**Gait rehabilitation walking robot: product brief**

**Who needs it and why**
- Hospital wards with patients who relearn to walk after a stroke or spinal injury.
- Two therapists now hold one patient. We want a robot that moves the patient's hips and knees while the patient walks over the ward's own floor, with one therapist beside it.

**Patients**
- Up to 100 kg, 1.55 to 1.85 m tall, legs 190 to 240 mm apart between their centre lines.
- Set to each patient without tools. Thigh and lower leg lengths match within 10 mm.

**Walking**
- Up to 1.5 km/h at a stride of 0.8 m.
- Takes up to 200 N off the feet, averaged over a step, while the pelvis stays free to rise and fall by 25 mm.
- Holds the whole 100 kg if the legs give way.
- Forearm supports carry 400 N each; hand controls and push handles take 300 N.
- One hour of walking on a charge.

**Where it goes**
- Through doors 1,100 mm wide and 2,000 mm high, and over 1:12 ramps.
- At most 1,500 mm long when parked, and under 200 kg.
- Indoors, wiped with disinfectant every day.

**Safety**
- IEC 60601-1 and IEC 80601-2-78.
- After a stop, or with a dead battery, staff can lower the patient.

**Business**
- 30 machines a year.
- Works cost up to €30,000 each; one-off tooling up to €10,000 in all.
- Processes and suppliers are open.

The designer's answer:

**What a patient's body asks for**

1. **Lengths.** Thigh and lower leg each measure about 0.245 of body height: 380 to 453 mm. Both links adjust from 360 to 460 mm. The tread lies 83 mm under the ankle, so the hips stand 843 to 989 mm high; the lift covers 780 to 1,025 mm.
2. **Speed.** 1.5 km/h at 0.8 m is a stride of 1.92 s. Each in its own fastest eighth of it, the hip turns 24° and the knee 38°: 100 and 158°/s on average.
3. **Loads.** 1,000 N on the seat, 10 kg of leg in each thigh cuff and 6 kg in each calf cuff.

**Holding a walker from behind**

4. **Saddle, not gantry.** An overhead harness has 139 mm left between a 1.85 m head, on 11 mm of sole and tread, and the door's top, too little for beam, hoist and straps. A padded saddle on a horn from behind takes the weight instead; the belt only keeps the pelvis in place.
5. **Cart with outriggers.** A lift column stands on a cart behind the patient. Two outriggers put the castors beside the feet, almost under the patient's weight. The castors stand 756 mm apart and swing 25 mm clear of the ankles at the widest setting; at 720 mm only 7 mm would be left, which can catch fingers.
6. **Two driven wheels** steer by their difference in speed, which saves a steering axis. On a 1:12 ramp, (185 + 100) x 9.81 x 0.083 = 232 N, or 23 N m at 100 mm radius. The two gearmotors are rated at 25 N m each.
7. **Bay for the heels.** At toe-off (hip 10° back, knee bent 40°) the longest leg's ankle is 432 mm behind the hip. Its heel swings into a bay 125 mm deep under the deck, and stays about 40 mm ahead of a bumper. Moving the cart back by those 125 mm would bring the length to 1,486 mm and lengthen the overhang.

**Relief that follows the pelvis**

8. **Springs on a slow lift.** The pelvis moves 25 mm in about 0.5 s, and a 15 mm/s screw actuator can't follow. So the actuator sets the height, and the carriage floats 50 mm on two long springs of 2.55 N/mm each. Fitted 128 mm short, they push 652 N. Carriage and legs take about 590 N of that (60 kg, estimated), so relief runs from about 60 to 320 N. Below that the patient sinks onto polyurethane buffers.
9. **Lift loads.** The actuator carries 1,000 + 590 N against its rated 3,000 N. Patient, carriage and legs hang ahead of it and tip forward with about 1,000 x 0.64 + 590 x 0.51 = 940 N m. On two pairs of rail blocks 79 mm apart that is 6 kN a block. Size 20 blocks have a static rating of over 20 kN, so they take that.

**Driving four joints with one design**

10. **Coaxial module.** Each hip and knee has a size 25 strain wave reducer, a frameless motor and a spring-applied brake. A linear actuator along the thigh would have to change length with the patient. With a 50 mm crank its lever would also fall to 35 mm at the ends of a 90° bend.
11. **Hip, 100:1.** It gives 115°/s, 87 N m rated and 200 peak (30 A x 0.1 N m/A x 100 x 0.7 = 210). A loaded leg held straight out at 60° asks for about 92 N m, an estimate to be tested.
12. **Knee, 80:1.** It gives 315°/s, 45 N m rated and 84 peak. The calf's 6 kg at 190 mm needs 11 N m. Shank and foot, about 5.4 kg, add 24 N m even if all of it hung at 460 mm. The 2 N m brake holds 2 x 80 = 160 N m. A standing knee bent 12° under 1,000 N asks for 1,000 x 0.46 x sin 6° = 48 N m, so it can't fold without power.
13. **Passive ankle.** Two more drives would add their reducers, motors and brakes to the cost. A spring lifts the toe with 109 N at 58 mm, or 6.3 N m. Its seat turns at about 0.35 N m, or 20 N at the rim, so a knurled rim and a knurled nut set it without the spanner that a hexagon nut would need.

**Fitting a patient by hand**

14. **Pins for leg length.** 6 N m on an M8 lever clamps with 6 / (0.2 x 0.008) = 3.75 kN, which holds 1.1 kN by friction on two faces: no margin over 1,000 N. A 6 mm spring pin therefore carries the load, at 1,000 / 27.9 = 36 MPa in shear, and the lever takes out the play. Steps are 12.5 mm at the thigh and 10 mm at the shank.
15. **Levers for the rest.** Each leg slides 25 mm either way on profile rails, so the legs stand 166 to 266 mm apart. Seat depth and forearm rests have levers too.

**Stopping, and letting the patient down**

16. **Stop circuit.** Stop button, heel bumper and a watchdog relay lie in both channels of a safety relay, which drops two contactors in series; all brakes close. A separate fused feed still lowers the lift. With no battery, a spanner on the actuator's motor does, but braked legs would then prop the carriage up. So a 24 V, 2 Ah reserve battery opens their four brakes, at 4 x 7 = 28 W; half its 48 Wh lasts about 50 minutes. One of the staff holds the release while another turns the spanner. The drives don't start while the reserve is flat.
17. **Lead-acid batteries.** Two of 12 V, 35 Ah hold 840 Wh, of which an hour's discharge yields about 60%, or 500 Wh, against an estimated 350 W for an hour. Lithium would save weight at a higher price, and is the way out if the machine passes 200 kg.

**Making thirty a year**

- Cart: steel tube and laser-cut plate, welded and powder coated. Tubes are mitred, outriggers bent.
- Mast: folded S355 and S235 plate, welded and zinc plated.
- Cabinet walls, decks and column cover: 5052 sheet, laser-cut, folded where needed, and powder coated for wiping.
- Carriage, beams, links and sliders: 6061 milled from plate and bar; hip beams, links and sliders are anodised. The lids are laser-cut 5052.
- Motor flanges, housings and shafts: turned.
- Joint covers, guards and heel cups: PA12 printed from powder, then painted. Moulds for these seven shapes would break the tooling budget.
- Cuffs: rolled sheet, with cut foam and webbing.
- Bought: reducers, motors, brakes, bearings, actuator, rails, wheels, batteries, safety parts, saddle, monitor arm and panel computer.

**Cables**

- One ribbed guide runs from the deck to each hip beam and slides through a bush as the lift moves.
- From hip to knee and ankle, leads hang in loops long enough for the longest leg.

**Assembly and service**

1. Weld base and mast; join them with eight M10 bolts.
2. Fit actuator, yoke, springs, wheels, electronics and reserve battery.
3. Close the cabinet's rear and sides, bay, column and decks.
4. Add rail plate, rails, carriage and crossbeam.
5. Build the motors on the bench; hang each leg from hip to foot.
6. Add back slider, saddle, belt, screen and cuff pads.
7. Put in the batteries through the rear hatch, where they also come out, and close the front wall. Test the stop circuit before any motion.

**Check against the brief**

- 100 kg held: sums pass at the lift and rails; the saddle's horn, back slider and back post are still to be worked out; load test to follow.
- Heights 1.55 to 1.85 m: met. Leg spacing: met, 166 to 266 mm.
- No tools, within 10 mm: met, 6.25 mm at worst; the toe lift is set by hand too, at its knurled seat and nut.
- 1.5 km/h: met by the wheels, which reach 2.3 km/h. The hip has 115°/s for a mean of 100 in the fastest eighth of a stride, so its peak is to be tested; above 115 the hip needs a faster winding.
- 200 N relief with 25 mm of free motion: up to about 250 N on average, on estimated masses; to be tested. It swings by 64 N each way within a step.
- Forearm 400 N and controls 300 N: together they put 99 MPa into the left rest plate at its post, against a yield near 240; to be tested. On a tensile strength of 290 that is a factor of 2.9, and IEC 60601-1 asks at least 2.5 of a support. The plate is 12 mm thick for this: at 10 mm it would take 99 x (12/10)² = 143 MPa, a factor of 2.0. Handle, 300 N: at most 300 x 114 / 770 = 44 MPa in the tube, when pulled at one end of the grip, against a yield of 235; the mast's 4 mm flange behind it is still to be worked out; to be tested.
- One hour: to be tested.
- Doors: met; 950 mm at the widest hips, 951 mm over castors swung outward, about 1,780 mm to the antenna.
- Parked length: met, 1,361 mm.
- Ramp: drive torque suffices, and the anti-tip wheels, 24 mm up, need 13.5 mm. Stability with a patient is to be worked out from the parts' masses, then tested.
- Mass: 185 kg estimated, too near 200 to count as met; the parts are to be summed, then the machine weighed.
- Disinfectant and both standards: to be tested. Webbing and cloth-faced pads soak disinfectant up, and need a coated face.
- Lowering after a stop: provided; to be tested. With a dead battery: provided, by the reserve for the leg brakes and the spanner for the lift; to be tested. That takes two people and the rear hatch off, where the brief has one therapist: the buyer must say whether a second is at hand, or one person must be able to do both.
- €30,000 and €10,000 tooling: not costed; parts, assembly and tooling must be priced before release. One joint module, passive ankles, lead-acid batteries and mould-free covers serve them.

Weak spots still open:
- The hip can hold a straight leg at 60° only for a short time, at 92 N m against 87 rated. The controller must limit that time, or the angle.
- With the hip far back and the knee bent, a long leg could reach the bumper. The controller limits this, and the bumper stops the drives; the force on the heel until they stand is to be worked out.
- Leg length is set with no patient in the leg, since the pin can't be parked open. The buyer is to be asked whether that suits the ward.
- The large sheets' edges are broken by hand, which the costing must include.

design.py (build123d, millimetres) builds the pieces and their assembly, and ends with product, the parts list, where each made piece names the folder of its shop programs. Its other words: bodies: what moves as one, the first standing still; joins: how the copies of a body hold; joints: a tree, each at 0 in the pose drawn; stops: copies that meet at the end of a range; couples: gears, screws, belts and cables; rolls: how it runs on the floor; springs: their two ends; cables: drawn only; order: each copy with the way it comes from, and how far; show: about six seconds of the product at work; along: threaded on before the wire is fixed; yearly: how many are made in a year; spec: the ratings, loads, sizes and flows of such a product; drives: what moves each axis; tools: tool points with their payload; tolerances: datums, sizes and fits that matter, by piece. Part 1 of 6:

FILE: design.py
"""Overground gait rehabilitation robot: two powered legs on a lift column, carried by a driven cart."""

import math

from build123d import *


LEFT, RIGHT = -1, 1
SIDES = (LEFT, RIGHT)
PITCH = {3: 0.5, 4: 0.7, 5: 0.8, 6: 1, 8: 1.25, 10: 1.5, 12: 1.75}
TAP_DRILL = {3: 2.5, 4: 3.3, 5: 4.2, 6: 5, 8: 6.8, 10: 8.5, 12: 10.2}
CLEAR = {3: 3.4, 4: 4.5, 5: 5.5, 6: 6.6, 8: 9, 10: 11}
LEAD_IN = 0.5
EDGE_BREAK = 0.3  # on cut edges that a hand meets


def both(*points):
    """The points and their mirror images in x."""
    return [(s * x, y) for x, y in points for s in SIDES]


def grid(dx, dy, x=0, y=0):
    return [(x + i * dx / 2, y + j * dy / 2) for i in SIDES for j in SIDES]


def polar(radius, angle):
    return radius * math.cos(math.radians(angle)), radius * math.sin(math.radians(angle))


def circle_of(count, diameter, start=0):
    return [polar(diameter / 2, start + 360 * k / count) for k in range(count)]


# Base frame
FRAME_X, FRAME_REAR, FRAME_BOTTOM, FRAME_TOP = 283, 5, 117, 177
RAIL_W, RAIL_H, RAIL_WALL, RAIL_R = 40, FRAME_TOP - FRAME_BOTTOM, 2.5, 4
FRAME_MID = (FRAME_BOTTOM + FRAME_TOP) / 2
AXLE_BOX_REAR, AXLE_BOX_FRONT, AXLE_BOX_BOTTOM = 165, 345, 55
CROSS_T, WHEEL_PLATE_T, FLOOR_T = 5, 8, 4
FLOOR_TOP = FRAME_TOP + FLOOR_T
OUTRIGGER_D, OUTRIGGER_WALL, OUTRIGGER_X, OUTRIGGER_R, OUTRIGGER_BEND, OUTRIGGER_END, TUBE_CAP_T = 60, 3, 340, 180, 35, 848, 10
RAIL_X = FRAME_X - RAIL_W / 2
ROOT_Y, ROOT_PLATE, ROOT_OFFSET = 475, (68, 8), 9  # the front rail's mitre, the plate on it, and how far outward of its middle the outrigger stands
PAD_X, PAD_W, PAD_T, PAD_TIP, PAD_ROUND = 359, 86, 25, 992, 6
PAD_ROOT = OUTRIGGER_END + TUBE_CAP_T
FLOOR_GLANDS, CABLE_HOLE_D = both((190, 198)), 32

# Wheels
WHEEL_D, WHEEL_W, WHEEL_X, WHEEL_Y, RIM_D = 200, 46, 310, 287, 140
WHEEL_Z = WHEEL_D / 2
WHEEL_SHAFT_D, WHEEL_HUB_L, GEARMOTOR_D, GEARMOTOR_L, GEARMOTOR_PILOT = 20, 34, 90, 225, 50
GEARMOTOR_BOLTS = circle_of(4, 70, 45)
CASTOR_X, CASTOR_Y, CASTOR_D, CASTOR_W, CASTOR_TRAIL, CASTOR_STEM = 378, 945, 125, 30, 35, 15  # the castors swing 25 clear of the ankles at the widest hip setting
CASTOR_H = FRAME_TOP - PAD_T
TIP_X, TIP_Y, TIP_Z, TIP_D, TIP_BOLTS = 170, 125, 49, 50, (85, 125)  # anti-tip wheels, high enough for a 1:12 ramp

# Cabinet
CAB_X, CAB_Y, CAB_R, CAB_BOTTOM, DECK_TOP = 300, 470, 15, 178, 620
WALL_T, DECK_T, TOP_FRAME_T, POST_T, POST_LEG, DECK_OVERHANG = 2, 5, 5, 3, 48, 2
DECK_Z = DECK_TOP - DECK_T
POST_TOP = DECK_Z - TOP_FRAME_T
SHIM_T = 2  # room between the welded frame and the wall at sides and front, shimmed at each screw
WALL_SCREW_IN, WALL_SCREW_Z, SIDE_SCREW_Z = 33, (203, 599), (206, 404, 602)
WALL_SCREWS = both(*[(CAB_X - WALL_SCREW_IN, z) for z in WALL_SCREW_Z])
HATCH_W, HATCH_H, HATCH_T, HATCH_Z = 432, 290, 3, 402
HATCH_OPENING = (412, 230)
HATCH_SCREWS = grid(374, 253, 0, HATCH_Z) + grid(296, 253, 0, HATCH_Z)
PULL_X, PULL_CENTRES, PULL_HEIGHT = 184, 120, 36
PULL_SCREWS = grid(2 * PULL_X, PULL_CENTRES, 0, HATCH_Z)
DECK_SCREWS = [(268, 30), (155, 30), (268, 450), (60, 450)]
SWITCH_X = 131
SWITCH_SCREWS = both((110, 35), (110, 138))
STOP_AT, POWER_AT, KEY_AT = (0, 108), (-63, 77), (63, 77)
RELEASE_AT, RELEASE_D = (153, 178), 46  # on the left deck
STOP_HOLE, BUTTON_HOLE = 22.3, 19.2  # IEC 60947-5-1 D22, and 19 mm panel switches
CHARGE_AT, VENT_Z = (226, 585), (410, 425, 440, 540, 555, 570)
# The heels swing back into a bay under the deck: at toe-off (hip -10, knee 40) the longest legs stay 40 ahead of its bumper
BAY_X, BAY_REAR, BAY_TOP, BAY_PLAY = 242, AXLE_BOX_FRONT, 384, 1
BAY_LOW_SCREWS, BAY_HIGH_SCREWS, BAY_GROMMET, BAY_GROMMET_D = both((200, 128)), both((100, 371)), (150, 371), 8
BUMPER, BUMPER_Z = (460, 218, 10), 247
GUIDE_D, GUIDE_BORE, GUIDE_PITCH, GUIDE_SPLIT, GUIDE_AT, SOCKET_THREAD, SOCKET_H = 53, 34, 18, 6, (191, 238), 32, 14
GUIDE_BUSH_D, GUIDE_TAIL = 58, 160  # the guide slides through the deck as the carriage lifts
ELBOW_AT, ELBOW_H, ELBOW_SPIGOT = (153, 280), 34, 7

# Batteries and electronics
BATTERY, BATTERY_X, BATTERY_Y, POST_H, BATTERY_FUSE_H = (197, 131, 165), 103, 82, 8, 26  # BCI group U1
TRAY_X, TRAY_T, TRAY_LIP = 225, 2, 25
STRAP_L, STRAP_W, STRAP_H, STRAP_PAD_T, STRAP_PAD_SQUEEZED, BATTERY_STUD_L = 360, 50, 14, 4, 3.5, 220
TRAY_SCREWS = grid(2 * BATTERY_X + BATTERY[0] + 8, 26, 0, BATTERY_Y)  # their heads stop the batteries at the ends
BATTERY_Z = FLOOR_TOP + TRAY_T
PANEL_X, PANEL_Z, PANEL_T, LOW_ROW, HIGH_ROW = 246, (390, 600), 4, 429, 523
PANEL_SCREWS = both((90, 402), (90, 590))
CONTROLLER, CONTROLLER_AT, BOARD_T, CONTROLLER_SPACER = (140, 100), (-132, HIGH_ROW), 1.6, 10
CONTROLLER_HOLES = grid(CONTROLLER[0] - 12, CONTROLLER[1] - 12)
CONTROLLER_PLUGS = {"supply": (61, -25), "relay": (61, 4), "release": (61, 24), "charger": (50, -43), "wheels": (35, -43), "left leg": (19, -43), "right leg": (3, -43),
                    "steering": (-13, -43), "lift": (-28, -43), "height": (-44, -43), "screen": (-61, -22), "load": (-61, 4),
                    "hand switch": (-36, 43), "right limits": (-17, 43), "left limits": (-1, 43), "watchdog": (38, 43)}
PANEL_UNITS = {  # middles on the electronics plate, then width, height and depth
    "Safety relay": ([(0, HIGH_ROW)], (45, 90, 70)),
    "Contactor": ([(62, HIGH_ROW), (130, HIGH_ROW)], (55, 70, 55)),
    "Main fuse": ([(195, HIGH_ROW)], (36, 80, 35)),
    "Bus bar": ([(-23, LOW_ROW)], (130, 30, 25)),
    "Precharge relay": ([(66, LOW_ROW + 1)], (40, 50, 30)),
}
FLOOR_UNITS = {  # on the floor plate, beside the mast
    "Wheel drive": ([(-205, 278)], (140, 80, 35)),
    "Converter": ([(165, 278)], (60, 80, 25)),
    "Lift driver": ([(250, 278)], (60, 70, 25)),
    "Reserve battery": ([(248, 197)], (80, 32, 120)),  # its screws pass between the frame's side rail and the lift driver
}
UNITS = {**PANEL_UNITS, **FLOOR_UNITS}
UNIT_EAR = 14

# Mast and column
MAST_X, MAST_REAR, MAST_FRONT, MAST_T, MAST_FLANGE = 127, 157, 378, 4, 55
FOOT_T, HEAD_T, CAP_T, CAP_TOP = 10, 8, 6, 1070
MAST_BOTTOM, MAST_TOP = FLOOR_TOP + FOOT_T, CAP_TOP - CAP_T - HEAD_T
MAST_BOLTS = both((95, 185), (45, 185), (95, 322), (45, 322))
MAST_WINDOWS = [(210, 350, 315), (450, 590, 343), (690, 835, 343), (865, 1010, 343)]  # bottom, top and front edge
COVER_T = 1.5
COVER_FRONT = MAST_FRONT - 12  # shorter flanges clear the press brake
COVER_SCREWS = [(335, 645), (335, 1045)]
CAP_X, CAP_Y = 130, (152, 395)  # it ends flush with the rail plate, so that the carriage rises past no ledge
CAP_SCREWS = both((108, 186), (108, 386))
HANDLE_D, HANDLE_WALL, HANDLE_R, HANDLE_X, HANDLE_Z, HANDLE_OUT = 25, 2, 38, 105, (672, 1008), 76
HANDLE_REACH = 114  # leaves the bender a straight to clamp between two bends
PLUG_L = 25
HAND_SWITCH, HAND_SWITCH_X, HAND_SWITCH_RISE, HOOK, CORD_GRIP_L = (66, 24, 170), 162, 36, (26, 3, 18), 42

# Lift
RAIL_PLATE_T, RAIL_PLATE_Z, RAIL_SHOULDER = 15, (622, CAP_TOP - CAP_T), 2
RAIL_SEAT = MAST_FRONT + RAIL_PLATE_T
RAIL_PLATE_BOLTS = both(*[(93, z) for z in (650, 780, 910, 1035)])
LM_X, LM_W, LM_H, LM_Z, LM_L, LM_PITCH = 112, 20, 17.5, 624, 438, 60  # size 20 profile rail
LM_HOLES = [48 + k * LM_PITCH for k in range(7)]
BLOCK, BLOCK_Z, BLOCK_HOLES = (44, 77.5, 30), (756, 835), grid(32, 36)
LIFT_RANGE, FLOAT_RANGE = (-60, 185), (-50, 0)  # hips at 780 to 1025; the longest legs stand 1003 high
CARRIAGE_LOW, CARRIAGE_BUFFER, FINGER_GAP = -70, (24, 10, 15), 25  # lift and float together end on this buffer, with the blocks 27 over the deck
ACTUATOR_Y, ACTUATOR_PIN_Z, PIN_D, EYE_W, LUG_T, PISTON_D = 300, 215, 10, 24, 8, 20
EYE_REACH, ACTUATOR_L, PISTON_L = 17, 340, 330  # 7 of air under the eye, so that all the load goes through the load pin
YOKE_W, YOKE_L, YOKE_BOSS_L, YOKE_Z, YOKE_SEAT, YOKE_PIN_Z = 40, 126, 33, (620, 665), 640, 645
FLOAT_ROD_Y, FLOAT_ROD_D, FLOAT_GUIDE_D, FLOAT_BUFFER, TOP_BUFFER, FLOAT_WASHER = 40, 16, 32, (32, 6), (28, 3), (9, 28, 3)
TONGUE_Z, TONGUE_BOLTS, FLOAT_BUSH_D = (795, 845), (807, 833), 20
# The two springs give 5 N/mm. As fitted they carry carriage and legs and 65 N more; over the float the patient's relief rises to 320 N, and the lift sets it.
# A step's 25 of rise and fall changes it by 64 N each way. A patient whose legs give way sinks onto the buffers.
FLOAT_SPRING = dict(wire=4, outer=44, active_coils=16, free_length=283, fitted_length=TONGUE_Z[0] - YOKE_SEAT)

# Carriage and pelvis
BOX_X, BOX_REAR, BOX_Z, BOX_SIDE_T, LID_T, CARRIAGE_T, CARRIAGE_GROOVE = 155, 402, (755, 911), 12, 6, 15, 2
BOX_MID = sum(BOX_Z) / 2
CARRIAGE_Y, CARRIAGE_BOTTOM = RAIL_SEAT + BLOCK[2], BLOCK_Z[0] - 26
BOX_SCREW_Z = [BOX_MID + s * z for s in SIDES for z in (32, 66)]
BOX_FRONT, BOX_CHEEK_T, BOX_BOSS_Y, BOX_BOSS_T = 542, 4, 458, 20
LID_SCREW_Y = (412, 452)
BAR_Y, BAR_T, BAR_X, CROSSBEAM_T = 536, 20, (47, 255), 15
CROSSBEAM_FRONT = BAR_Y - BLOCK[2]
CROSSBEAM_Y, CROSSBEAM_SCREW_Z = CROSSBEAM_FRONT - CROSSBEAM_T, [BOX_MID + s * 68 for s in SIDES]
CROSSBEAM_SCREW_X = BOX_X - (BOX_CHEEK_T + BOX_BOSS_T) / 2
WIDTH_RANGE, WIDTH_RAIL_Z, WIDTH_RAIL_L, WIDTH_BLOCK_X = (-25, 25), 29, 140, 111  # two size 20 rails behind each slide bar
WIDTH_RAIL_HOLES = [10 + k * LM_PITCH for k in range(3)]
WIDTH_CLAMP, WIDTH_CLAMP_PINS = (50, 12, 29), both((17, 0))
HIP_Y, HIP_Z = 940, 840
BEAM_X, BEAM_W, BEAM_H, BEAM_WALL, BEAM_END, BEAM_ROUND, BEAM_LID_T = 220, 66, 78, 6, HIP_Y - 76, 6, 2
BEAM_Y = BAR_Y + BAR_T
BEAM_BOLTS = grid(46, 58)
BEAM_LID_SCREWS = [(y, z) for y in (BEAM_Y + 12, BEAM_END - 5.5) for z in (-14, 14)]
BEAM_PLUG, BEAM_PLUG_H, PLUG_WASHER = (226, 842), 41, (13.5, 40, 4)  # DIN 436
BACK_POST, BACK_WEB_T, BACK_CHANNEL_Y, BACK_LEVER_Y, BACK_RANGE = (27, 90, 219), 12, 550, 665, (-20, 20)
BACK_SLIDER_T, BACK_SLIDER_H, BACK_SLIDER_Y, BACK_PLATE, BACK_PLATE_SCREW_Z = 16, 60, 585, (150, 130, 10), (-45, 42)
BELT_X, BELT_DEPTH, BELT_Z, BELT_T, BELT_R, BELT_H, BELT_BACK_H, BELT_PAD_T = 175, 248, 918, 3, 70, 76, 146, 12
BELT_Y = HIP_Y - 110 - BELT_PAD_T - BELT_T  # the pad stands 110 behind the hips
WEBBING_T, WIDE_WEBBING, NARROW_WEBBING, FASTENER_T = 2, 50, 38, 3
BELT_BAND_H, BELT_TAIL = 60, 80
BELT_SCREWS, BELT_PLATE = grid(80, 40), (116, 104, 4)
BUCKLE_T, BUCKLE_BAR_X = 6, 52
# The saddle takes the patient's weight, on a horn of the back slider; the belt only keeps the pelvis against the back plate. From the hips' axis
SADDLE_TOP, SADDLE_T, SADDLE_Y, SADDLE_W, SADDLE_SCREWS = -75, 20, (-75, 50), (120, 40), (-45, 5)
HORN_TOP, HORN_TIP, HORN_BOTTOM = SADDLE_TOP - SADDLE_T, 22, (-140, -116)
BACK_PLATE_Y = BELT_Y - WEBBING_T - BACK_PLATE[2]
REST_X, REST_Y, REST_SEAT, REST_POST, REST_POST_H, REST_PLATE_T = 222, 985, 78, 32, 52, 12
REST_RANGE, REST_BRACKET, REST_CHANNEL, REST_SLIDE_T = (0, 45), (50, 20), 4, 12  # each rest slides outward, so that the troughs stand up to 338 apart at the narrowest hips
REST_SLIDE_X, REST_SLIDE_Y = (-18, 52), (-70, 20)  # from the post
REST_POSE = {LEFT: 0, RIGHT: 35}
REST_BRACKET_SCREWS, REST_POST_SCREWS, TROUGH_SCREWS, CONTROL_SCREWS = (-16, 16), (-9, 9), (45, 190), (275, 315)
TROUGH = [(-66, 100, 22, 66), (-56, 130, 9, 68), (-34, 146, 0, 68), (20, 142, 0, 62), (90, 126, 0, 48), (170, 108, 0, 34), (225, 98, 0, 27), (245, 76, 4, 23)]  # y, width, bottom, top

# Hip and knee module, along its axis from the plate's outer face
PLATE_T, HEAD_R, HEAD_FLAT, POD_H, POD_L = 12, 75, 70, 66, 137
HIP_X = BEAM_X + BEAM_W / 2 + PLATE_T
TAIL_CABLE, TAIL_CABLE_D, DOWEL = -108, 20, (10, 24)
TAIL_BOLTS, TAIL_DOWELS = grid(28, 36, TAIL_CABLE), [(TAIL_CABLE, s * 22) for s in SIDES]
GEAR_PILOT, GEAR_FLANGE_D, GEAR_FLANGE_T, GEAR_BORE, GEAR_OUT_D, GEAR_OUT_Z, GEAR_IN_D = 86, 107, 10, 67, 63, -38, 14  # size 25 strain wave unit
GEAR_BOLTS, OUTPUT_BOLTS = circle_of(10, 96, 18), circle_of(8, 42, 22.5)
HIP_RATIO, KNEE_RATIO = 100, 80
MOTOR_FLANGE_D, MOTOR_FLANGE_TOP, STATOR_D, STATOR_Z, ROTOR_D, ROTOR_BORE, ROTOR_Z = 120, 26, 85, (34, 66), 52, 25, (38, 62)
BEARING, BEARING_Z, SEAL = (15, 32, 9), (20, 72), (15, 26, 7)  # 6002
JOURNAL_D, FIXED_SEAT_D, FLOATING_SEAT_D = BEARING[0] + 0.01, BEARING[1] - 0.02, BEARING[1] + 0.01  # k6, N7 and H7
SEAL_TRACK_D, SEAL_TRACK_Z = SEAL[0] - 0.05, (8, 19)  # h11: the front bearing passes over it freely
HOUSING_D, HOUSING_FLANGE_T, HOUSING_TOP = 95, 6, 86
HOUSING_SCREWS, BRAKE_SCREWS, SPACER_AT, LEAD_HOLE = circle_of(4, 110, 45), circle_of(3, 52, 30), circle_of(3, 82, 90), (0, -35)
BRAKE_D, BRAKE_H, BRAKE_SHAFT_D, BRAKE_FLAT = 60, 28, 12, 5
SHAFT_Z, KEY, MAGNET = (-8, 121), (5, 12), (6, 2.5)
KEYWAY_W = KEY[0] - 0.03  # P9
DRIVER_D, DRIVER_SPACER = 104, 40
DRIVER_Z = HOUSING_TOP + DRIVER_SPACER
POWER_PITCH = 5.7  # Molex Mega-Fit, 23 A a contact
POWER_PEGS, PEG_D = both((43.5, 14), (43.5, -2), (10.9, -43.8)), 3
DRIVER_PLUGS = {"supply": (40.3, 6), "onward": (-40.3, 6), "motor": (0, -40.6), "brake": (-43, -9), "bus in": (38, 21), "bus out": (32, 30), "encoder": (17, 41), "ankle": (-16, 41)}
READ_HEAD_SCREWS = both((10, 61))
SHROUD_H, SHROUD_NOSE, SHELL_T, JOINT_COVER_L, JOINT_COVER_TAPER, POD_TOP = 24, (44, 34), 3, 185, 6, 88
COVER_BOSS_R, HIP_BOSS_ANGLE, KNEE_BOSS_ANGLE, COVER_CABLE_Z, HIP_CABLE_X, GROMMET_D = 67, 45, 12, 50, 15, 20
STOP_R, STOP_H, STOP_ANGLE, OVERTRAVEL = (52, 69), 39, 48, 1
STOP_SCREWS, BUFFER, BUFFER_AT = [polar(61, s * 8) for s in SIDES], (14, 3, 15), 53
GUARD_R, GUARD_WALL, GUARD_T, GUARD_GAP, GUARD_SCREWS = 74, 2.5, 4, 1, circle_of(3, 80, 90)
ENCODER_RING, RING_SPIGOT_H = (88, 100, 4), 2

# Legs
LINK_Z, LINK_T, LINK_W, LINK_HEAD_R, LINK_L, LINK_LIP, LINK_BOSS = -36, 20, 56, 50, 280, 19, (54, 76)
LINK_CORNER = 2  # at the open end, beside the patient's leg
SLIDER_W, SLIDER_T, SLIDER_L, LEVER_AT, GUIDE_SCREW_AT = 40, 24, 280, 235, 205
KNEE_BOSS_R, ANKLE_HUB_T, ANKLE_HUB_L, ANKLE_RECESS_D = 61, 20, 100, 45  # where the sliders' bars begin
SHOULDER, SHOULDER_SEAT, LEVER_INSERT = (8, 30, 6, 11), 3.4, (12, 12)  # ISO 7379: the shoulder leaves the faced slider and its washer 0.6 of play, 0.2 at the least
TICK = (1, 0.3)  # the slider's end shows the link's length
THIGH, SHANK, LEG_LENGTHS = 385, 370, (360, 460)
THIGH_STEP, SHANK_STEP = 12.5, 10  # between the lengths that lock
SLIDE_ENDS = [length + s * 0.5 for s, length in zip(SIDES, LEG_LENGTHS)]  # just past the first and the last index hole
INDEX_AT, INDEX_Z, INDEX_PIN_D, INDEX_STROKE, INDEX_HOLE = 200, LINK_LIP / 2, 6, 14, (6.2, 8)  # a plunger's pin passes the link's front lip into the slider
PLUNGER_FLANGE, PLUNGER_SCREWS, PLUNGER_BARREL, PLUNGER_KNOB = (18, 54, 5), (-22, 22), (14, 26), (22, 19)
KNEE_X = HIP_X + LINK_Z + PLATE_T
ANKLE_X = KNEE_X + LINK_Z
HIP_RANGE, KNEE_RANGE, ANKLE_RANGE = (-30, 60), (0, 90), (-15, 10)
HIP_POSE, KNEE_POSE = {LEFT: 19, RIGHT: -8}, {LEFT: 37, RIGHT: 2}
CUFF_AT, CUFF_SCREWS, CUFF_SPACER, CUFF_SHELL_T, CUFF_PAD_T, CUFF_FLAT = 190, (-33, 33), (30, 90, 18), 5, 6, 30
SHELL_ANGLE, CUFF_LAP, STRAP_GROOVE = 125, (205, 330), 1.7
KNEE_PAD, CLIP_AT, CLIP_Z, CLIP_EYE = (140, 15), 170, -4, (11, 5)
KNEE_SWITCH, KNEE_SWITCH_AT, KNEE_SWITCH_SCREWS = (22, 40, 23), 100, (-12, 12)
SWITCH_LEAD_SAG = {LEFT: 105, RIGHT: 0}
SENSING_R, SENSING_ANGLE = 88, 62  # the head stands behind and below the knee
DOG_SEAT, DOG_ANGLE = HEAD_R - 0.5, SENSING_ANGLE + 92  # a steel screw head on the slider's rim comes 1.5 under it in the last 2 degrees of the bend
THIGH_CUFF, CALF_CUFF = (78, 130), (54, 115)  # radius over the pad, height
LEG_X = ANKLE_X - LINK_T - CUFF_SPACER[2] - CUFF_SHELL_T - CALF_CUFF[0]  # the middle of both cuffs and of the foot
ANKLE_D, ANKLE_BUSH_D, ANKLE_WASHER, ANKLE_STOP_R, ANKLE_STOP_D = 25, 28, 1.5, 60, 12
ANKLE_JOURNAL, ANKLE_HEAD = PLATE_T + 2 * ANKLE_WASHER + 0.2, (38, 4)
STOP_PIN_D, STOP_PIN_SEAT_D = ANKLE_STOP_D + 0.01, ANKLE_STOP_D - 0.03  # m6 in a hole reamed under size
SOLE_Z, SOLE_T, SOLE_W, SOLE_R, HEEL, TOE, SOLE_LIP, UPRIGHT_TOP, TREAD_T = -80, 8, 165, 12, -75, 165, 46, 36, 3
SOLE_TOP, FOOT_X = SOLE_Z + SOLE_T, LEG_X - ANKLE_X + ANKLE_WASHER
FOOT_STRAPS_AT, FOOT_STRAP_R, FOOT_STRAP_RISE, FOOT_LAP = (58, 128), 50, 20, (35, 145)
HEEL_CUP, HEEL_CUP_T, HEEL_CUP_SCREWS = (86, 32, 60), 4, both((49, 24), (39, -66))  # inside width, front end, height
SPRING_U, SPRING_IN, SPRING_Z, SEAT_COLLAR = -58, 30, -34, 6
ANKLE_SPRING = dict(wire=3.5, outer=35, active_coils=9, free_length=105, fitted_length=85)
SPRING_BRACKET_Z, SPRING_BRACKET_T, SPRING_BRACKET_SCREWS = 61, 14, (1, 21)
SENSOR_SCREWS = both((11, 42))

# Screen
ARM_AT, ARM_FOOT, ARM_SCREWS = (0, 265), (124, 124, 18), grid(80, 80)
ARM_SWIVEL, ARM_REACH, ARM_RISE, ARM_AZIMUTH, KNUCKLE_H, UPPER_ARM, ARM_ELEVATION, ARM_HEAD = -82, 88, 199, 25, 36, 200, 41, 57
VESA, VESA_PLATE, VESA_RISE = 100, 118, 18
SCREEN_BOX, SCREEN_BEZEL, BEZEL_RISE = (240, 152, 36), (256, 172, 12), 8


# Features that the pieces share

CUT = Mode.SUBTRACT


def block(x0, x1, y0, y1, z0, z1, mode=Mode.ADD):
    with Locations(((x0 + x1) / 2, (y0 + y1) / 2, (z0 + z1) / 2)):
        Box(abs(x1 - x0), abs(y1 - y0), abs(z1 - z0), mode=mode)


def rod(d, z0, z1, points=((0, 0),), on=Plane.XY, mode=Mode.ADD):
    with Locations(*[on.location * Pos(x, y, (z0 + z1) / 2) for x, y in points]):
        Cylinder(d / 2, abs(z1 - z0), mode=mode)


def holes(d, z0, z1, points=((0, 0),), on=Plane.XY):
    rod(d, z0, z1, points, on, CUT)


def blind_taps(size, mouth, end, points=((0, 0),), on=Plane.XY):
    """Threads from mouth to end, drilled two pitches deeper."""
    holes(size, mouth, end, points, on)
    holes(TAP_DRILL[size], mouth, end + math.copysign(2 * PITCH[size], end - mouth), points, on)


def sink(d, outer, face, way, points=((0, 0),), on=Plane.XY):
    """A 90 degree cone from outer down to d, in a face that looks along way."""
    deep = (outer - d) / 2
    with Locations(*[on.location * Pos(x, y, face - way * deep / 2) * Rot(0 if way > 0 else 180, 0, 0) for x, y in points]):
        Cone(d / 2, outer / 2, deep, mode=CUT)


def countersunk(size, face, back, points, on=Plane.XY):
    """Holes for ISO 10642 screws."""
    holes(CLEAR[size], face, back, points, on)
    sink(CLEAR[size], 2.24 * size, face, 1 if face > back else -1, points, on)


def slab(x0, x1, y0, y1, z0, z1, r, on=Plane.XY, mode=Mode.ADD):
    """A block with round upright corners."""
    with BuildSketch(on.offset(min(z0, z1))) as outline:
        with Locations(((x0 + x1) / 2, (y0 + y1) / 2)):
            RectangleRounded(abs(x1 - x0), abs(y1 - y0), r)
    extrude(outline.sketch, abs(z1 - z0), dir=on.z_dir, mode=mode)


def prism(corners, z0, z1, on=Plane.XY, mode=Mode.ADD):
    """An outline through corners (x, y) or (x, y, radius), extruded."""
    with BuildSketch(on.offset(min(z0, z1))) as outline:
        Polygon(*[c[:2] for c in corners], align=None)
        for x, y, r in (c for c in corners if len(c) > 2):
            fillet(outline.vertices().sort_by_distance((x, y))[0], r)
    extrude(outline.sketch, abs(z1 - z0), dir=on.z_dir, mode=mode)


def slot(a, b, width, z0, z1):
    """A slot that stops a pin 0.4 under its width at a and at b."""
    middle, run = (Vector(a) + Vector(b)) / 2, Vector(b) - Vector(a)
    with BuildSketch(Plane.XY.offset(z0)) as outline:
        with Locations(middle):
            SlotCenterToCenter(run.length - 0.4, width, rotation=math.degrees(math.atan2(run.Y, run.X)))
    extrude(outline.sketch, z1 - z0, mode=CUT)


def turned(profile, mode=Mode.ADD):
    """Revolves corners (diameter, z) about z."""
    with BuildSketch(Plane.XZ) as half:
        Polygon(*[(d / 2, z) for d, z in profile], align=None)
    revolve(half.sketch, Axis.Z, mode=mode)


def folded(corners, thickness, radius, z0, z1, on=Plane.XY):
    """Sheet whose outer skin runs anticlockwise through corners, with that inner bend radius."""
    with BuildSketch(on.offset(z0)) as section:
        with BuildLine(mode=Mode.PRIVATE) as skin:
            FilletPolyline(*corners, radius=radius + thickness)
        edges = skin.wire().order_edges()
        inward = 1 if (edges[0] @ 0 - Vector(corners[0])).length < 0.01 else -1
        with BuildLine():
            inner = [[e @ u + (e % u).rotate(Axis.Z, 90 * inward) * thickness for u in (0, 0.5, 1)] for e in edges]
            for edge, (a, m, b) in zip(edges, inner):
                add(edge)
                Line(a, b) if edge.geom_type == GeomType.LINE else ThreePointArc(a, m, b)
            Line(edges[0] @ 0, inner[0][0])
            Line(edges[-1] @ 1, inner[-1][2])
        make_face()
    extrude(section.sketch, z1 - z0, dir=on.z_dir)


def band(start, heading, legs, thickness, z0, z1, on=Plane.XY, mode=Mode.ADD):
    """A strip on the right of a path of straights and bends (inner radius, angle to the left)."""
    at, ahead = Vector(start), Vector(polar(1, heading))
    with BuildSketch(on.offset(z0)) as section:
        with BuildLine():
            skins = [at, at + ahead.rotate(Axis.Z, -90) * thickness]
            Line(*skins)
            for leg in legs:
                if isinstance(leg, tuple):
                    radius, angle = leg
                    centre = skins[0] + ahead.rotate(Axis.Z, 90) * (radius if angle > 0 else -radius - thickness)
                    skins = [ThreePointArc(*[centre + (p - centre).rotate(Axis.Z, angle * k / 2) for k in range(3)]) @ 1 for p in skins]
                    ahead = ahead.rotate(Axis.Z, angle)
                else:
                    skins = [Line(p, p + ahead * leg) @ 1 for p in skins]
            Line(*skins)
        make_face()
    extrude(section.sketch, z1 - z0, dir=on.z_dir, mode=mode)


def break_edges(sheet, thickness, size):
    """Chamfers the outline and cut-outs of a folded sheet on both skins; round holes stay square for their nuts and screws."""
    skins = [f for f in sheet.faces() if 2 * f.area / sum(e.length for e in f.edges()) > thickness]
    rims = [e for f in skins for e in f.edges() if not e.is_closed]
    if size:
        chamfer([e for e in rims if rims.count(e) == 1], size)


def hexagon(flats, z0, z1, mode=Mode.ADD):
    prism(circle_of(6, flats / math.cos(math.radians(30))), z0, z1, mode=mode)


ALONG_X = Plane.YZ  # points are (y, z), depth is x
ALONG_Y = Plane(origin=(0, 0, 0), x_dir=(0, 0, 1), z_dir=(0, 1, 0))  # points are (z, x), depth is y


def swapped(points):
    return [(b, a) for a, b in points]


# Standard parts

CAP_HEAD = {3: (5.5, 2.5), 4: (7, 3), 5: (8.5, 4), 6: (10, 5), 8: (13, 6), 10: (16, 8)}
BUTTON_HEAD = {4: (7.6, 2.2, 2.5), 5: (9.5, 2.75, 3), 6: (10.5, 3.3, 4), 8: (14, 4.4, 5), 10: (17.5, 5.5, 6)}
NUT = {"ISO4032": {8: (13, 6.8)}, "ISO7040": {8: (13, 6.8, 9.2), 10: (16, 8.4, 11.4)}}
CLINCH = {4: (5.4, 7.9, 2), 6: (8.7, 11, 4)}
GLAND = {12: (15, 16.7, 22, 7), 16: (19, 21.2, 25, 9)}


def make_screw(standard):
    kind, size = standard.split()[:2]
    d, length = map(int, size[1:].split("x"))
    with BuildPart() as screw:
        shank = [(0, -length), (d - 1, -length), (d, 0.5 - length)]
        if kind == "ISO4762":
            (head, key), top = CAP_HEAD[d], d
            turned(shank + [(d, 0), (head, 0), (head, 0.9 * d), (0.9 * head, d), (0, d)])
        elif kind == "ISO7380":
            head, top, key = BUTTON_HEAD[d]
            turned(shank + [(d, 0), (head, 0), (head, 0.15 * top), (0.9 * head, 0.4 * top), (0.68 * head, 0.75 * top), (0.42 * head, top), (0, top)])
        else:
            top, key = 0, BUTTON_HEAD[d][2]
            turned(shank + [(d, -0.62 * d), (2.24 * d, 0), (0, 0)])
        hexagon(key, top - 0.4 * d, top, CUT)
    return screw.part


def make_set_screw(d, length):
    with BuildPart() as screw:
        turned([(0, -length), (d - 2, -length), (d, 1 - length), (d, 0), (0, 0)])
        hexagon(d / 2, -d / 2, 0, CUT)
    return screw.part


def make_shoulder_screw():
    d, length, thread, tip = SHOULDER
    with BuildPart() as screw:
        turned([(0, -length - tip), (thread - 1, -length - tip), (thread, 0.5 - length - tip), (thread, -length), (d - 0.03, -length), (d - 0.03, 0), (13, 0), (13, 5), (12, 5.5), (0, 5.5)])
        hexagon(4, 2.2, 5.5, CUT)
    return screw.part


def make_stud(d, length):
    with BuildPart() as stud:
        rod(d, -length, 0)
    return stud.part


def make_star_knob():
    with BuildPart() as knob:
        turned([(8, 0), (18, 0), (18, 12), (40, 14), (40, 23), (36, 25), (8, 25)])
        holes(12, 12, 25, circle_of(7, 46))
    return knob.part


def make_knurled_nut():
    """M8, high; its neck seats on the work."""
    with BuildPart() as nut:
        turned([(8, 0), (16, 0), (16, 12), (30, 12), (30, 18), (8, 18)])
        holes(2, 12, 18, circle_of(24, 30))
    return nut.part


def make_shim():
    with BuildPart() as shim:
        slab(-11, 22, -11, 11, 0, SHIM_T, 2)
        slot((-20, 0), (0, 0), 7.4, 0, SHIM_T)
    return shim.part


def make_fastener(radius, lap, width):
    """Hook and loop tape, closed, between the two ends of a strap that is wound about the origin."""
    with BuildPart() as tape:
        band(polar(radius + WEBBING_T, lap[0]), lap[0] + 90, [(radius + WEBBING_T, lap[1] - lap[0])], FASTENER_T, -width / 2, width / 2)
    return tape.part


def make_nut(kind, d):
    flats, high, *collar = NUT[kind][d]
    with BuildPart() as nut:
        hexagon(flats, 0, high)
        if collar:
            rod(0.93 * flats, high, collar[0])
        holes(d, 0, 2 * high)
    return nut.part


def make_ring(bore, outside, length):
    """Washers, sleeves, seals, bushes and bearing rings."""
    with BuildPart() as ring:
        rod(outside, 0, length)
        holes(bore, 0, length)
    return ring.part


def make_pin(d, length):
    with BuildPart() as pin:
        turned([(0, 0), (0.85 * d, 0), (d, 0.075 * d), (d, length - 0.075 * d), (0.85 * d, length), (0, length)])
    return pin.part


def make_clamp_lever(thread, length):
    with BuildPart() as lever:
        turned([(0, -length), (thread, -length), (thread, 0), (thread + 6, 0), (thread + 6, 7), (thread + 10, 7), (thread + 10, 24), (thread + 6, 27), (0, 27)])
        prism([(0, 13), (62, 26), (72, 26, 2), (72, 34, 2), (60, 34), (0, 25)], -5, 5, ALONG_X)
    return lever.part


def make_index_plunger():
    """Flange and barrel; the spring inside drives the pin home."""
    with BuildPart() as plunger:
        (wide, long, thick), (d, high) = PLUNGER_FLANGE, PLUNGER_BARREL
        slab(-wide / 2, wide / 2, -long / 2, long / 2, 0, thick, 6)
        rod(d, thick, high)
        holes(INDEX_PIN_D, 0, high)
        holes(CLEAR[4], 0, thick, [(0, y) for y in PLUNGER_SCREWS])
    return plunger.part


def make_index_pin():
    """With its knob, which seats on the barrel."""
    with BuildPart() as pin:
        d, (neck, seat), (knob, high) = INDEX_PIN_D - 0.04, PLUNGER_BARREL, PLUNGER_KNOB
        top = seat + high
        turned([(0, -INDEX_STROKE), (d - 2 * LEAD_IN, -INDEX_STROKE), (d, LEAD_IN - INDEX_STROKE), (d, seat), (neck, seat), (neck, top - 10), (knob, top - 6), (knob, top - 2), (knob - 4, top), (0, top)])
    return pin.part


def make_e_clip():
    with BuildPart() as clip:
        rod(16, 0, 1)
        holes(8, 0, 1)
        block(0, 9, -3.3, 3.3, 0, 1, CUT)
    return clip.part


def make_clinch_nut(d):
    shank, body, high = CLINCH[d]
    with BuildPart() as nut:
        turned([(d, -0.9), (shank, -0.9), (shank, 0), (body, 0), (body, high), (d, high)])
    return nut.part


def make_insert():
    with BuildPart() as insert:
        turned([(4, -8), (5, -8), (5, 0), (4, 0)])
    return insert.part


def make_spacer(length):
    """M3 hexagon spacer, male below and female above."""
    with BuildPart() as spacer:
        hexagon(5.5, 0, length)
        rod(3, -6, 0)
        holes(3, length - 7, length)
    return spacer.part


def make_panel_nut(thread, flats, high):
    with BuildPart() as nut:
        hexagon(flats, 0, high)
        holes(thread, 0, high)
    return nut.part


def make_spring(sizes):
    return make_ring(sizes["outer"] - 2 * sizes["wire"], sizes["outer"], sizes["fitted_length"])


# Base frame, welded

def frame_tube(length, start, end):
    """Along x, between the middles of two cuts that are mitred by start and end; the long side looks toward -y."""
    with BuildPart() as tube:
        slab(-RAIL_W / 2, RAIL_W / 2, -RAIL_H / 2, RAIL_H / 2, -RAIL_W, length + RAIL_W, RAIL_R, ALONG_X)
        slab(RAIL_WALL - RAIL_W / 2, RAIL_W / 2 - RAIL_WALL, RAIL_WALL - RAIL_H / 2, RAIL_H / 2 - RAIL_WALL, -RAIL_W, length + RAIL_W, RAIL_R - RAIL_WALL, ALONG_X, CUT)
        first, last = (RAIL_W * math.tan(math.radians(mitre)) for mitre in (start, end))
        prism([(-first, -RAIL_W), (length + last, -RAIL_W), (length - last, RAIL_W), (first, RAIL_W)], -RAIL_H, RAIL_H, mode=Mode.INTERSECT)
    return tube.part


REAR_RAIL_L, SIDE_RAIL_L, FRONT_RAIL_L = 2 * RAIL_X, AXLE_BOX_REAR - FRAME_REAR - RAIL_W / 2, ROOT_Y - AXLE_BOX_FRONT


def make_rear_rail():
    return frame_tube(REAR_RAIL_L, 45, 45)


def make_side_rail():
    return frame_tube(SIDE_RAIL_L, 45, 0)


def make_front_rail():
    return frame_tube(FRONT_RAIL_L, 0, OUTRIGGER_BEND)


def make_cross_plate():
    with BuildPart() as plate:
        block(-FRAME_X, FRAME_X, AXLE_BOX_BOTTOM, FRAME_TOP, 0, CROSS_T)
        slab(-120, 120, 80, 125, 0, CROSS_T, 20, mode=CUT)
        holes(CLEAR[8], 0, CROSS_T, both(*[(TIP_X, z) for z in TIP_BOLTS]))
        holes(4, 0, CROSS_T, BAY_LOW_SCREWS)
    return plate.part


def make_wheel_plate():
    with BuildPart() as plate:
        front = ROOT_Y - 21
        prism([(AXLE_BOX_REAR, FRAME_TOP), (AXLE_BOX_REAR, AXLE_BOX_BOTTOM), (AXLE_BOX_FRONT + 15, AXLE_BOX_BOTTOM, 20), (front, FRAME_BOTTOM), (front, FRAME_TOP)], 0, WHEEL_PLATE_T)
        holes(GEARMOTOR_PILOT + 0.5, 0, WHEEL_PLATE_T, [(WHEEL_Y, WHEEL_Z)])
        holes(CLEAR[8], 0, WHEEL_PLATE_T, [(WHEEL_Y + y, WHEEL_Z + z) for y, z in GEARMOTOR_BOLTS])
    return plate.part


def make_root_plate():
    """Closes a front rail's mitre, and takes the outrigger."""
    with BuildPart() as plate:
        slab(-ROOT_PLATE[0] / 2, ROOT_PLATE[0] / 2, -RAIL_H / 2, RAIL_H / 2, 0, ROOT_PLATE[1], 2)
        holes(12, 0, ROOT_PLATE[1])  # vent for welding
    return plate.part


def outrigger_path():
    """The right one's middle line, from the root plate to the castor pad."""
    ahead = Vector(polar(1, 90 - OUTRIGGER_BEND))
    root = Vector(RAIL_X, ROOT_Y) + ahead * ROOT_PLATE[1] + ahead.rotate(Axis.Z, -90) * ROOT_OFFSET
    return [root, root + ahead * (OUTRIGGER_X - root.X) / ahead.X, Vector(OUTRIGGER_X, OUTRIGGER_END)]


def make_outrigger():
    with BuildPart() as tube:
        with BuildLine() as path:
            FilletPolyline(*outrigger_path(), radius=OUTRIGGER_R)
        with BuildSketch(Plane((OUTRIGGER_X, OUTRIGGER_END, 0), z_dir=(0, 1, 0))):
            Circle(OUTRIGGER_D / 2)
            Circle(OUTRIGGER_D / 2 - OUTRIGGER_WALL, mode=CUT)
        sweep(path=path.wire())
    return tube.part


def make_tube_cap():
    with BuildPart() as cap:
        rod(OUTRIGGER_D, 0, TUBE_CAP_T)
        holes(4, 0, TUBE_CAP_T, [(0, -20)])  # vent for welding
    return cap.part


def castor_pad(side):
    with BuildPart() as pad:
        root, tip, half = PAD_ROOT - CASTOR_Y, PAD_TIP - CASTOR_Y, PAD_W / 2
        prism([(8 - half, root, 8), (half - 26, root, 8), (half, root + 35, 30), (half, tip, 10), (-half, tip, 10), (-half, root + 35, 30)], 0, PAD_T)
        fillet(pad.edges().group_by(Axis.Z)[-1], PAD_ROUND)
        blind_taps(12, 0, CASTOR_STEM + 2, [(CASTOR_X - PAD_X, 0)])
        if side == LEFT:
            mirror(about=Plane.YZ, mode=Mode.REPLACE)
    return pad.part


def make_castor_pad_left():
    return castor_pad(LEFT)


def make_castor_pad_right():
    return castor_pad(RIGHT)


def cabinet_sheet(thickness):
    inset = WALL_T + SHIM_T
    slab(inset - CAB_X, CAB_X - inset, WALL_T + 0.5, CAB_Y - inset, 0, thickness, CAB_R - WALL_T)


def make_floor_plate():
    with BuildPart() as plate:
        cabinet_sheet(FLOOR_T)
        slab(-85, 85, 210, 297, 0, FLOOR_T, 20, mode=CUT)
        block(-BAY_X - BAY_PLAY, BAY_X + BAY_PLAY, BAY_REAR, CAB_Y, 0, FLOOR_T, CUT)
        holes(CLEAR[10], 0, FLOOR_T, MAST_BOLTS)
        holes(16, 0, FLOOR_T, FLOOR_GLANDS)
        holes(4, 0, FLOOR_T, TRAY_SCREWS + unit_holes(FLOOR_UNITS))
        holes(8, 0, FLOOR_T, [(0, BATTERY_Y)])
    return plate.part


def corner_post(hand):
    """Stands at the origin, the frame's corner; the leg along x takes the rear or front screws."""
    with BuildPart() as post:
        folded([(0, POST_LEG), (0, 0), (POST_LEG, 0)], POST_T, CAB_R - WALL_T - POST_T, FLOOR_TOP, POST_TOP)
        holes(CLINCH[6][0], 0, POST_T, [(z, WALL_SCREW_IN - WALL_T - SHIM_T) for z in WALL_SCREW_Z], ALONG_Y)
        holes(CLINCH[4][0], 0, POST_T, [(WALL_SCREW_IN - WALL_T, z) for z in SIDE_SCREW_Z], ALONG_X)
        if hand == RIGHT:
            mirror(about=Plane.YZ, mode=Mode.REPLACE)
    return post.part


def make_corner_post_left():
    return corner_post(LEFT)


def make_corner_post_right():
    return corner_post(RIGHT)


def make_top_frame():
    with BuildPart() as frame:
        cabinet_sheet(TOP_FRAME_T)
        half = [(135, MAST_REAR - 4, 10), (135, 50, 10), (270, 50, 15), (270, CAB_Y - 36, 15)]
        prism(half + [(-x, y, r) for x, y, r in half[::-1]], 0, TOP_FRAME_T, mode=CUT)
        slab(-95, 95, 45, 138, 0, TOP_FRAME_T, 10, mode=CUT)
        slab(-200, 200, -6, WALL_T + 3, 0, TOP_FRAME_T, 2, mode=CUT)  # passes the hatch nuts
        holes(5, 0, TOP_FRAME_T, both(*DECK_SCREWS) + SWITCH_SCREWS)
    return frame.part

# Wheels, bought

def make_gearmotor():
    with BuildPart() as case:
        turned([(0, -GEARMOTOR_L), (64, -GEARMOTOR_L), (64, -185), (80, -185), (80, -85), (GEARMOTOR_D, -85), (GEARMOTOR_D, 0), (GEARMOTOR_PILOT, 0), (GEARMOTOR_PILOT, 10), (26, 10), (26, -30), (0, -30)])
        holes(8, -16, 0, GEARMOTOR_BOLTS)
    return case.part


def make_gearmotor_shaft():
    with BuildPart() as shaft:
        seat = WHEEL_X - FRAME_X
        turned([(0, -29.5), (25.9, -29.5), (25.9, seat), (WHEEL_SHAFT_D - 0.02, seat), (WHEEL_SHAFT_D - 0.02, seat + WHEEL_HUB_L - 1), (0, seat + WHEEL_HUB_L - 1)])
        block(-3, 3, 0, 12.5, seat + 3, seat + WHEEL_HUB_L - 4)  # DIN 6885 key, 6 x 6
        holes(8, seat + 12, seat + WHEEL_HUB_L)
    return shaft.part


def make_wheel_hub():
    with BuildPart() as hub:
        turned([(WHEEL_SHAFT_D, 0), (50, 0), (54, 14), (RIM_D - 16, 14), (RIM_D - 10, 3), (RIM_D, 3), (RIM_D, WHEEL_W - 3), (RIM_D - 10, WHEEL_W - 3), (RIM_D - 18, 26), (70, 26), (60, WHEEL_W - 2), (34, WHEEL_W - 2), (34, WHEEL_HUB_L), (WHEEL_SHAFT_D, WHEEL_HUB_L)])
        holes(22, 0, WHEEL_W, circle_of(6, 96))
        with PolarLocations(48, 6, 30):
            with Locations((0, 0, 30)):
                Box(34, 7, 12)
        block(-3.02, 3.02, 0, 12.8, 0, WHEEL_HUB_L, CUT)
    return hub.part


def tyre(bore, outside, width, r):
    with BuildPart() as ring:
        rod(outside, 0, width)
        fillet(ring.edges().filter_by(GeomType.CIRCLE), r)
        holes(bore, 0, width)
    return ring.part


def make_tyre():
    return tyre(RIM_D, WHEEL_D, WHEEL_W, 19)


def make_castor_stem():
    with BuildPart() as stem:
        turned([(0, CASTOR_STEM), (12, CASTOR_STEM), (12, 0), (52, 0), (56, -9), (16, -9), (16, -22), (0, -22)])
    return stem.part


def make_castor_fork():
    with BuildPart() as fork:
        axle = (-CASTOR_TRAIL, CASTOR_D / 2 - CASTOR_H)
        rod(52, -24, -9.2)
        for s in SIDES:
            prism([(14, -18), (-18, -18), (axle[0] - 16, axle[1] + 4, 10), (axle[0] - 4, axle[1] - 16, 10), (axle[0] + 18, axle[1] - 4, 10)], s * (CASTOR_W / 2 + 2), s * (CASTOR_W / 2 + 8), ALONG_X)
        rod(10, -CASTOR_W / 2 - 11, CASTOR_W / 2 + 11, [axle], ALONG_X)
        holes(16.2, -22.2, -9)
    return fork.part


def make_castor_wheel():
    with BuildPart() as wheel:
        r = CASTOR_W / 2
        turned([(10.1, -r - 1.8), (28, -r - 1.8), (34, 5 - r), (88, 5 - r), (94, -r), (98, -r), (98, r), (94, r), (88, r - 5), (34, r - 5), (28, r + 1.8), (10.1, r + 1.8)])
    return wheel.part


def make_castor_tyre():
    return tyre(98, CASTOR_D, CASTOR_W, 11)


def make_anti_tip_fork():
    with BuildPart() as fork:
        block(-20, 20, AXLE_BOX_REAR - 4, AXLE_BOX_REAR, 70, 140)
        for s in SIDES:
            prism([(AXLE_BOX_REAR, 140), (AXLE_BOX_REAR - 10, 140), (TIP_Y - 16, TIP_Z - 2, 10), (TIP_Y + 6, TIP_Z - 16, 10), (AXLE_BOX_REAR, 70)], s * 17, s * 20, ALONG_X)
        rod(8, -20, 20, [(TIP_Y, TIP_Z)], ALONG_X)
        holes(CLEAR[8], AXLE_BOX_REAR - 4, AXLE_BOX_REAR, [(z, 0) for z in TIP_BOLTS], ALONG_Y)
    return fork.part


def make_anti_tip_wheel():
    return tyre(8.1, TIP_D, 33.6, 8)


# Cabinet

def make_cabinet_wall(edge_break=EDGE_BREAK):
    with BuildPart() as wall:
        edge = CAB_X - WALL_T - POST_LEG
        folded([(-edge, CAB_Y), (-CAB_X, CAB_Y), (-CAB_X, 0), (CAB_X, 0), (CAB_X, CAB_Y), (edge, CAB_Y)], WALL_T, CAB_R - WALL_T, CAB_BOTTOM, DECK_Z)
        slab(HATCH_Z - HATCH_OPENING[1] / 2, HATCH_Z + HATCH_OPENING[1] / 2, -HATCH_OPENING[0] / 2, HATCH_OPENING[0] / 2, 0, WALL_T, 3, ALONG_Y, CUT)
        holes(7.5, 0, CAB_Y, swapped(WALL_SCREWS), ALONG_Y)
        holes(CLINCH[4][0], 0, WALL_T, swapped(HATCH_SCREWS), ALONG_Y)
        holes(5, -CAB_X, CAB_X, [(WALL_SCREW_IN, z) for z in SIDE_SCREW_Z], ALONG_X)
        break_edges(wall, WALL_T, edge_break)
    return wall.part


def make_front_wall(edge_break=EDGE_BREAK):
    """What is cut out for the heel bay is folded back as its roof."""
    with BuildPart() as wall:
        roof, tongue, relief = BAY_TOP - WALL_T, BAY_X - WALL_T - BAY_PLAY, BAY_TOP + 2 * WALL_T
        slab(CAB_R - CAB_X, CAB_X - CAB_R, CAB_BOTTOM, DECK_Z, 0, WALL_T, 2)
        block(-BAY_X - BAY_PLAY, BAY_X + BAY_PLAY, CAB_BOTTOM, relief, 0, WALL_T, CUT)
        folded([(relief, WALL_T), (roof, WALL_T), (roof, BAY_REAR + WALL_T + BAY_PLAY - CAB_Y)], WALL_T, WALL_T, -tongue, tongue, ALONG_X)
        holes(7.5, 0, WALL_T, WALL_SCREWS)
        holes(BUTTON_HOLE, 0, WALL_T, [CHARGE_AT])
        for x in (-150, 0, 150):
            for z in VENT_Z:
                slot((x - 50, z), (x + 50, z), 5, 0, WALL_T)
        break_edges(wall, WALL_T, edge_break)
    return wall.part


def make_bay_liner(edge_break=EDGE_BREAK):
    with BuildPart() as liner:
        front = CAB_Y + WALL_T
        folded([(-BAY_X, front), (-BAY_X, BAY_REAR), (BAY_X, BAY_REAR), (BAY_X, front)], WALL_T, WALL_T, FRAME_BOTTOM, BAY_TOP)
        holes(CLEAR[4] + 1, BAY_REAR, BAY_REAR + WALL_T, swapped(BAY_LOW_SCREWS + BAY_HIGH_SCREWS), ALONG_Y)
        holes(BAY_GROMMET_D, BAY_REAR, BAY_REAR + WALL_T, swapped([BAY_GROMMET]), ALONG_Y)
        break_edges(liner, WALL_T, edge_break)
    return liner.part


def make_heel_bumper():
    with BuildPart() as bumper:
        wide, high, thick = BUMPER
        slab(-wide / 2, wide / 2, -high / 2, high / 2, 0, thick, 8)
        chamfer(bumper.edges().group_by(Axis.Z)[-1], 2)
    return bumper.part


def deck(side):
    with BuildPart() as panel:
        x, r, column = CAB_X + DECK_OVERHANG, CAB_R + DECK_OVERHANG, MAST_X + COVER_T + 0.5
        prism([(SWITCH_X + 0.5, -DECK_OVERHANG), (x, -DECK_OVERHANG, r), (x, CAB_Y + DECK_OVERHANG, r), (0.25, CAB_Y + DECK_OVERHANG), (0.25, MAST_FRONT + 1), (column, MAST_FRONT + 1),
               (column, MAST_REAR - COVER_T), (SWITCH_X + 0.5, MAST_REAR - COVER_T)], 0, DECK_T)
        countersunk(5, DECK_T, 0, DECK_SCREWS)
        holes(SOCKET_THREAD + 0.5, 0, DECK_T, [ELBOW_AT])
        holes(GUIDE_BUSH_D, 0, DECK_T, [GUIDE_AT])
        if side == LEFT:
            holes(BUTTON_HOLE, 0, DECK_T, [RELEASE_AT])
            mirror(about=Plane.YZ, mode=Mode.REPLACE)
    return panel.part


def make_deck_left():
    return deck(LEFT)


def make_deck_right():
    return deck(RIGHT)


def make_switch_plate():
    with BuildPart() as plate:
        slab(-SWITCH_X, SWITCH_X, -DECK_OVERHANG, MAST_REAR - COVER_T - 0.5, 0, DECK_T, 1.5)
        countersunk(5, DECK_T, 0, SWITCH_SCREWS)
        holes(STOP_HOLE, 0, DECK_T, [STOP_AT])
        holes(BUTTON_HOLE, 0, DECK_T, [POWER_AT, KEY_AT])
    return plate.part


def make_hatch():
    with BuildPart() as hatch:
        slab(-HATCH_W / 2, HATCH_W / 2, HATCH_Z - HATCH_H / 2, HATCH_Z + HATCH_H / 2, 0, HATCH_T, 3)
        holes(5, 0, HATCH_T, HATCH_SCREWS)
        holes(CLEAR[5], 0, HATCH_T, PULL_SCREWS)
    return hatch.part


def make_hatch_pull():
    with BuildPart() as pull:
        half = PULL_CENTRES / 2 + 5
        folded([(half, 0), (half, PULL_HEIGHT), (-half, PULL_HEIGHT), (-half, 0)], 10, 10, -8, 8, ALONG_X)
        fillet([e for e in pull.edges() if abs(e.center().X) > 7.9 and e.center().Z > 0.1], 4)
        holes(5, 0, 12, [(0, s * PULL_CENTRES / 2) for s in SIDES])
    return pull.part


def make_stop_guard():
    with BuildPart() as guard:
        turned([(STOP_HOLE, 0), (76, 0), (73, 42), (63, 42), (61, 3), (STOP_HOLE, 3)])
        block(-12, 12, -40, 40, 16, 42, CUT)
    return guard.part


def make_stop_button():
    with BuildPart() as button:
        turned([(0, -24), (22, -24), (22, 0), (30, 0), (30, 14), (16.2, 14), (16.2, -6), (0, -6)])
    return button.part


def make_stop_mushroom():
    with BuildPart() as head:
        turned([(0, -2), (16, -2), (16, 18), (30, 18), (30, 29), (35, 31), (35, 38), (29, 42), (0, 43)])
    return head.part


def make_stop_contacts():
    with BuildPart() as contacts:
        block(-15, 15, -20, 20, -48, 0)
        holes(22, -18, 0)
    return contacts.part


def make_panel_switch(keyed):
    with BuildPart() as switch:
        turned([(0, -32), (16, -32), (16, -18), (19, -18), (19, 0), (24, 0), (22, 2.5), (17, 2.5), (17, 2), (0, 2)])
        if keyed:
            slab(-11, 11, -2.5, 2.5, 2, 9, 2)
    return switch.part


def make_release_button():
    with BuildPart() as button:
        turned([(0, -32), (16, -32), (16, -18), (19, -18), (19, 0), (26, 0), (26, 2), (RELEASE_D, 2), (RELEASE_D, 5), (RELEASE_D - 6, 7), (0, 8)])
    return button.part


def make_guide_socket():
    with BuildPart() as socket:
        turned([(26, -14), (SOCKET_THREAD, -14), (SOCKET_THREAD, 0), (GUIDE_D + 3, 0), (GUIDE_D + 3, SOCKET_H), (GUIDE_D - 7, SOCKET_H), (GUIDE_D - 7, 4), (26, 4)])
        for s in SIDES:  # the collar's screws
            rod(7, s * (GUIDE_D / 2), s * (GUIDE_D / 2 + 4), [(0, SOCKET_H / 2 + 2)], ALONG_X)
    return socket.part


def make_guide_bush():
    with BuildPart() as bush:
        d, barb = GUIDE_BUSH_D - 0.3, -DECK_T - 0.3
        turned([(GUIDE_D + 2, -20), (d - 0.5, -20), (d + 1.1, barb), (d, barb), (d, 0), (d + 3, 0), (d + 3, 1.5), (GUIDE_D + 4, 1.5), (GUIDE_D + 2, 0)])
    return bush.part


def guide_path(side):
    arch = [(212, 445, 837), (202, 375, 798), (196, 318, 740), (192, 260, 684)] if side == LEFT else [(224, 400, 830), (237, 300, 808), (236, 203, 736), (216, 205, 698)]
    return [(side * x, y, z) for x, y, z in [(BEAM_X, BAR_Y - 4, HIP_Z), *arch, (*GUIDE_AT, DECK_TOP + 4)]]


def cable_guide(side):
    with BuildPart() as guide:
        arch = Edge.make_spline(guide_path(side), tangents=[Vector(0, -1, 0), Vector(0, 0, -1)])
        neck, length = GUIDE_D - 8, arch.length + GUIDE_TAIL

        def ring(s, d):
            u = min(s / arch.length, 1)
            across = Plane(arch @ u + (arch % u) * (s - u * arch.length), x_dir=(arch % u).cross(Vector(1, 0, 0)), z_dir=arch % u)
            if d == GUIDE_BORE:
                return Wire.make_circle(d / 2, across)
            at, edges = lambda d, angle: across.from_local_coords(polar(d / 2, angle)), []
            for a in (60, 180, 300):  # each link is three leaves
                split = [at(d, a - GUIDE_SPLIT), at(neck - 2, a), at(d, a + GUIDE_SPLIT)]
                edges += [Edge.make_line(*split[:2]), Edge.make_line(*split[1:]), Edge.make_three_point_arc(split[2], at(d, a + 60), at(d, a + 120 - GUIDE_SPLIT))]
            return Wire(edges)

        ribs = [(12 + (k + part) * GUIDE_PITCH, d) for k in range(int((length - 12) / GUIDE_PITCH)) for part, d in ((0, neck), (0.08, GUIDE_D), (0.68, GUIDE_D - 1), (0.76, neck))]
        add(Solid.make_loft([ring(s, d) for s, d in [(0, neck), *ribs, (length, neck)]], ruled=True))
        add(Solid.make_loft([ring(length * k / 30, GUIDE_BORE) for k in range(31)], ruled=True), mode=CUT)
    return guide.part


def make_conduit_elbow():
    """Leads the screen's cable from the deck into the column."""
    with BuildPart() as elbow:
        reach = ELBOW_AT[0] - MAST_X - COVER_T
        turned([(0, -14), (SOCKET_THREAD, -14), (SOCKET_THREAD, 0), (44, 0), (44, 6), (40, 6), (40, 12), (44, 12), (44, 18), (40, 18), (40, 44), (34, 52), (20, 56), (0, 56)])
        rod(34, 0, reach, [(0, ELBOW_H)], ALONG_X)
        rod(23, reach, reach + ELBOW_SPIGOT, [(0, ELBOW_H)], ALONG_X)
        holes(26, -14, ELBOW_H + 14)
        holes(19, 0, reach + ELBOW_SPIGOT, [(0, ELBOW_H)], ALONG_X)
    return elbow.part


# Batteries and electronics

def make_battery_tray():
    with BuildPart() as tray:
        half = BATTERY[1] / 2 + 2 * TRAY_T
        folded([(-half, TRAY_LIP), (-half, 0), (half, 0), (half, TRAY_LIP)], TRAY_T, TRAY_T, -TRAY_X, TRAY_X, ALONG_X)
        holes(CLEAR[4] + 1, 0, TRAY_T, [(x, y - BATTERY_Y) for x, y in TRAY_SCREWS])
        holes(10, 0, TRAY_T)
    return tray.part
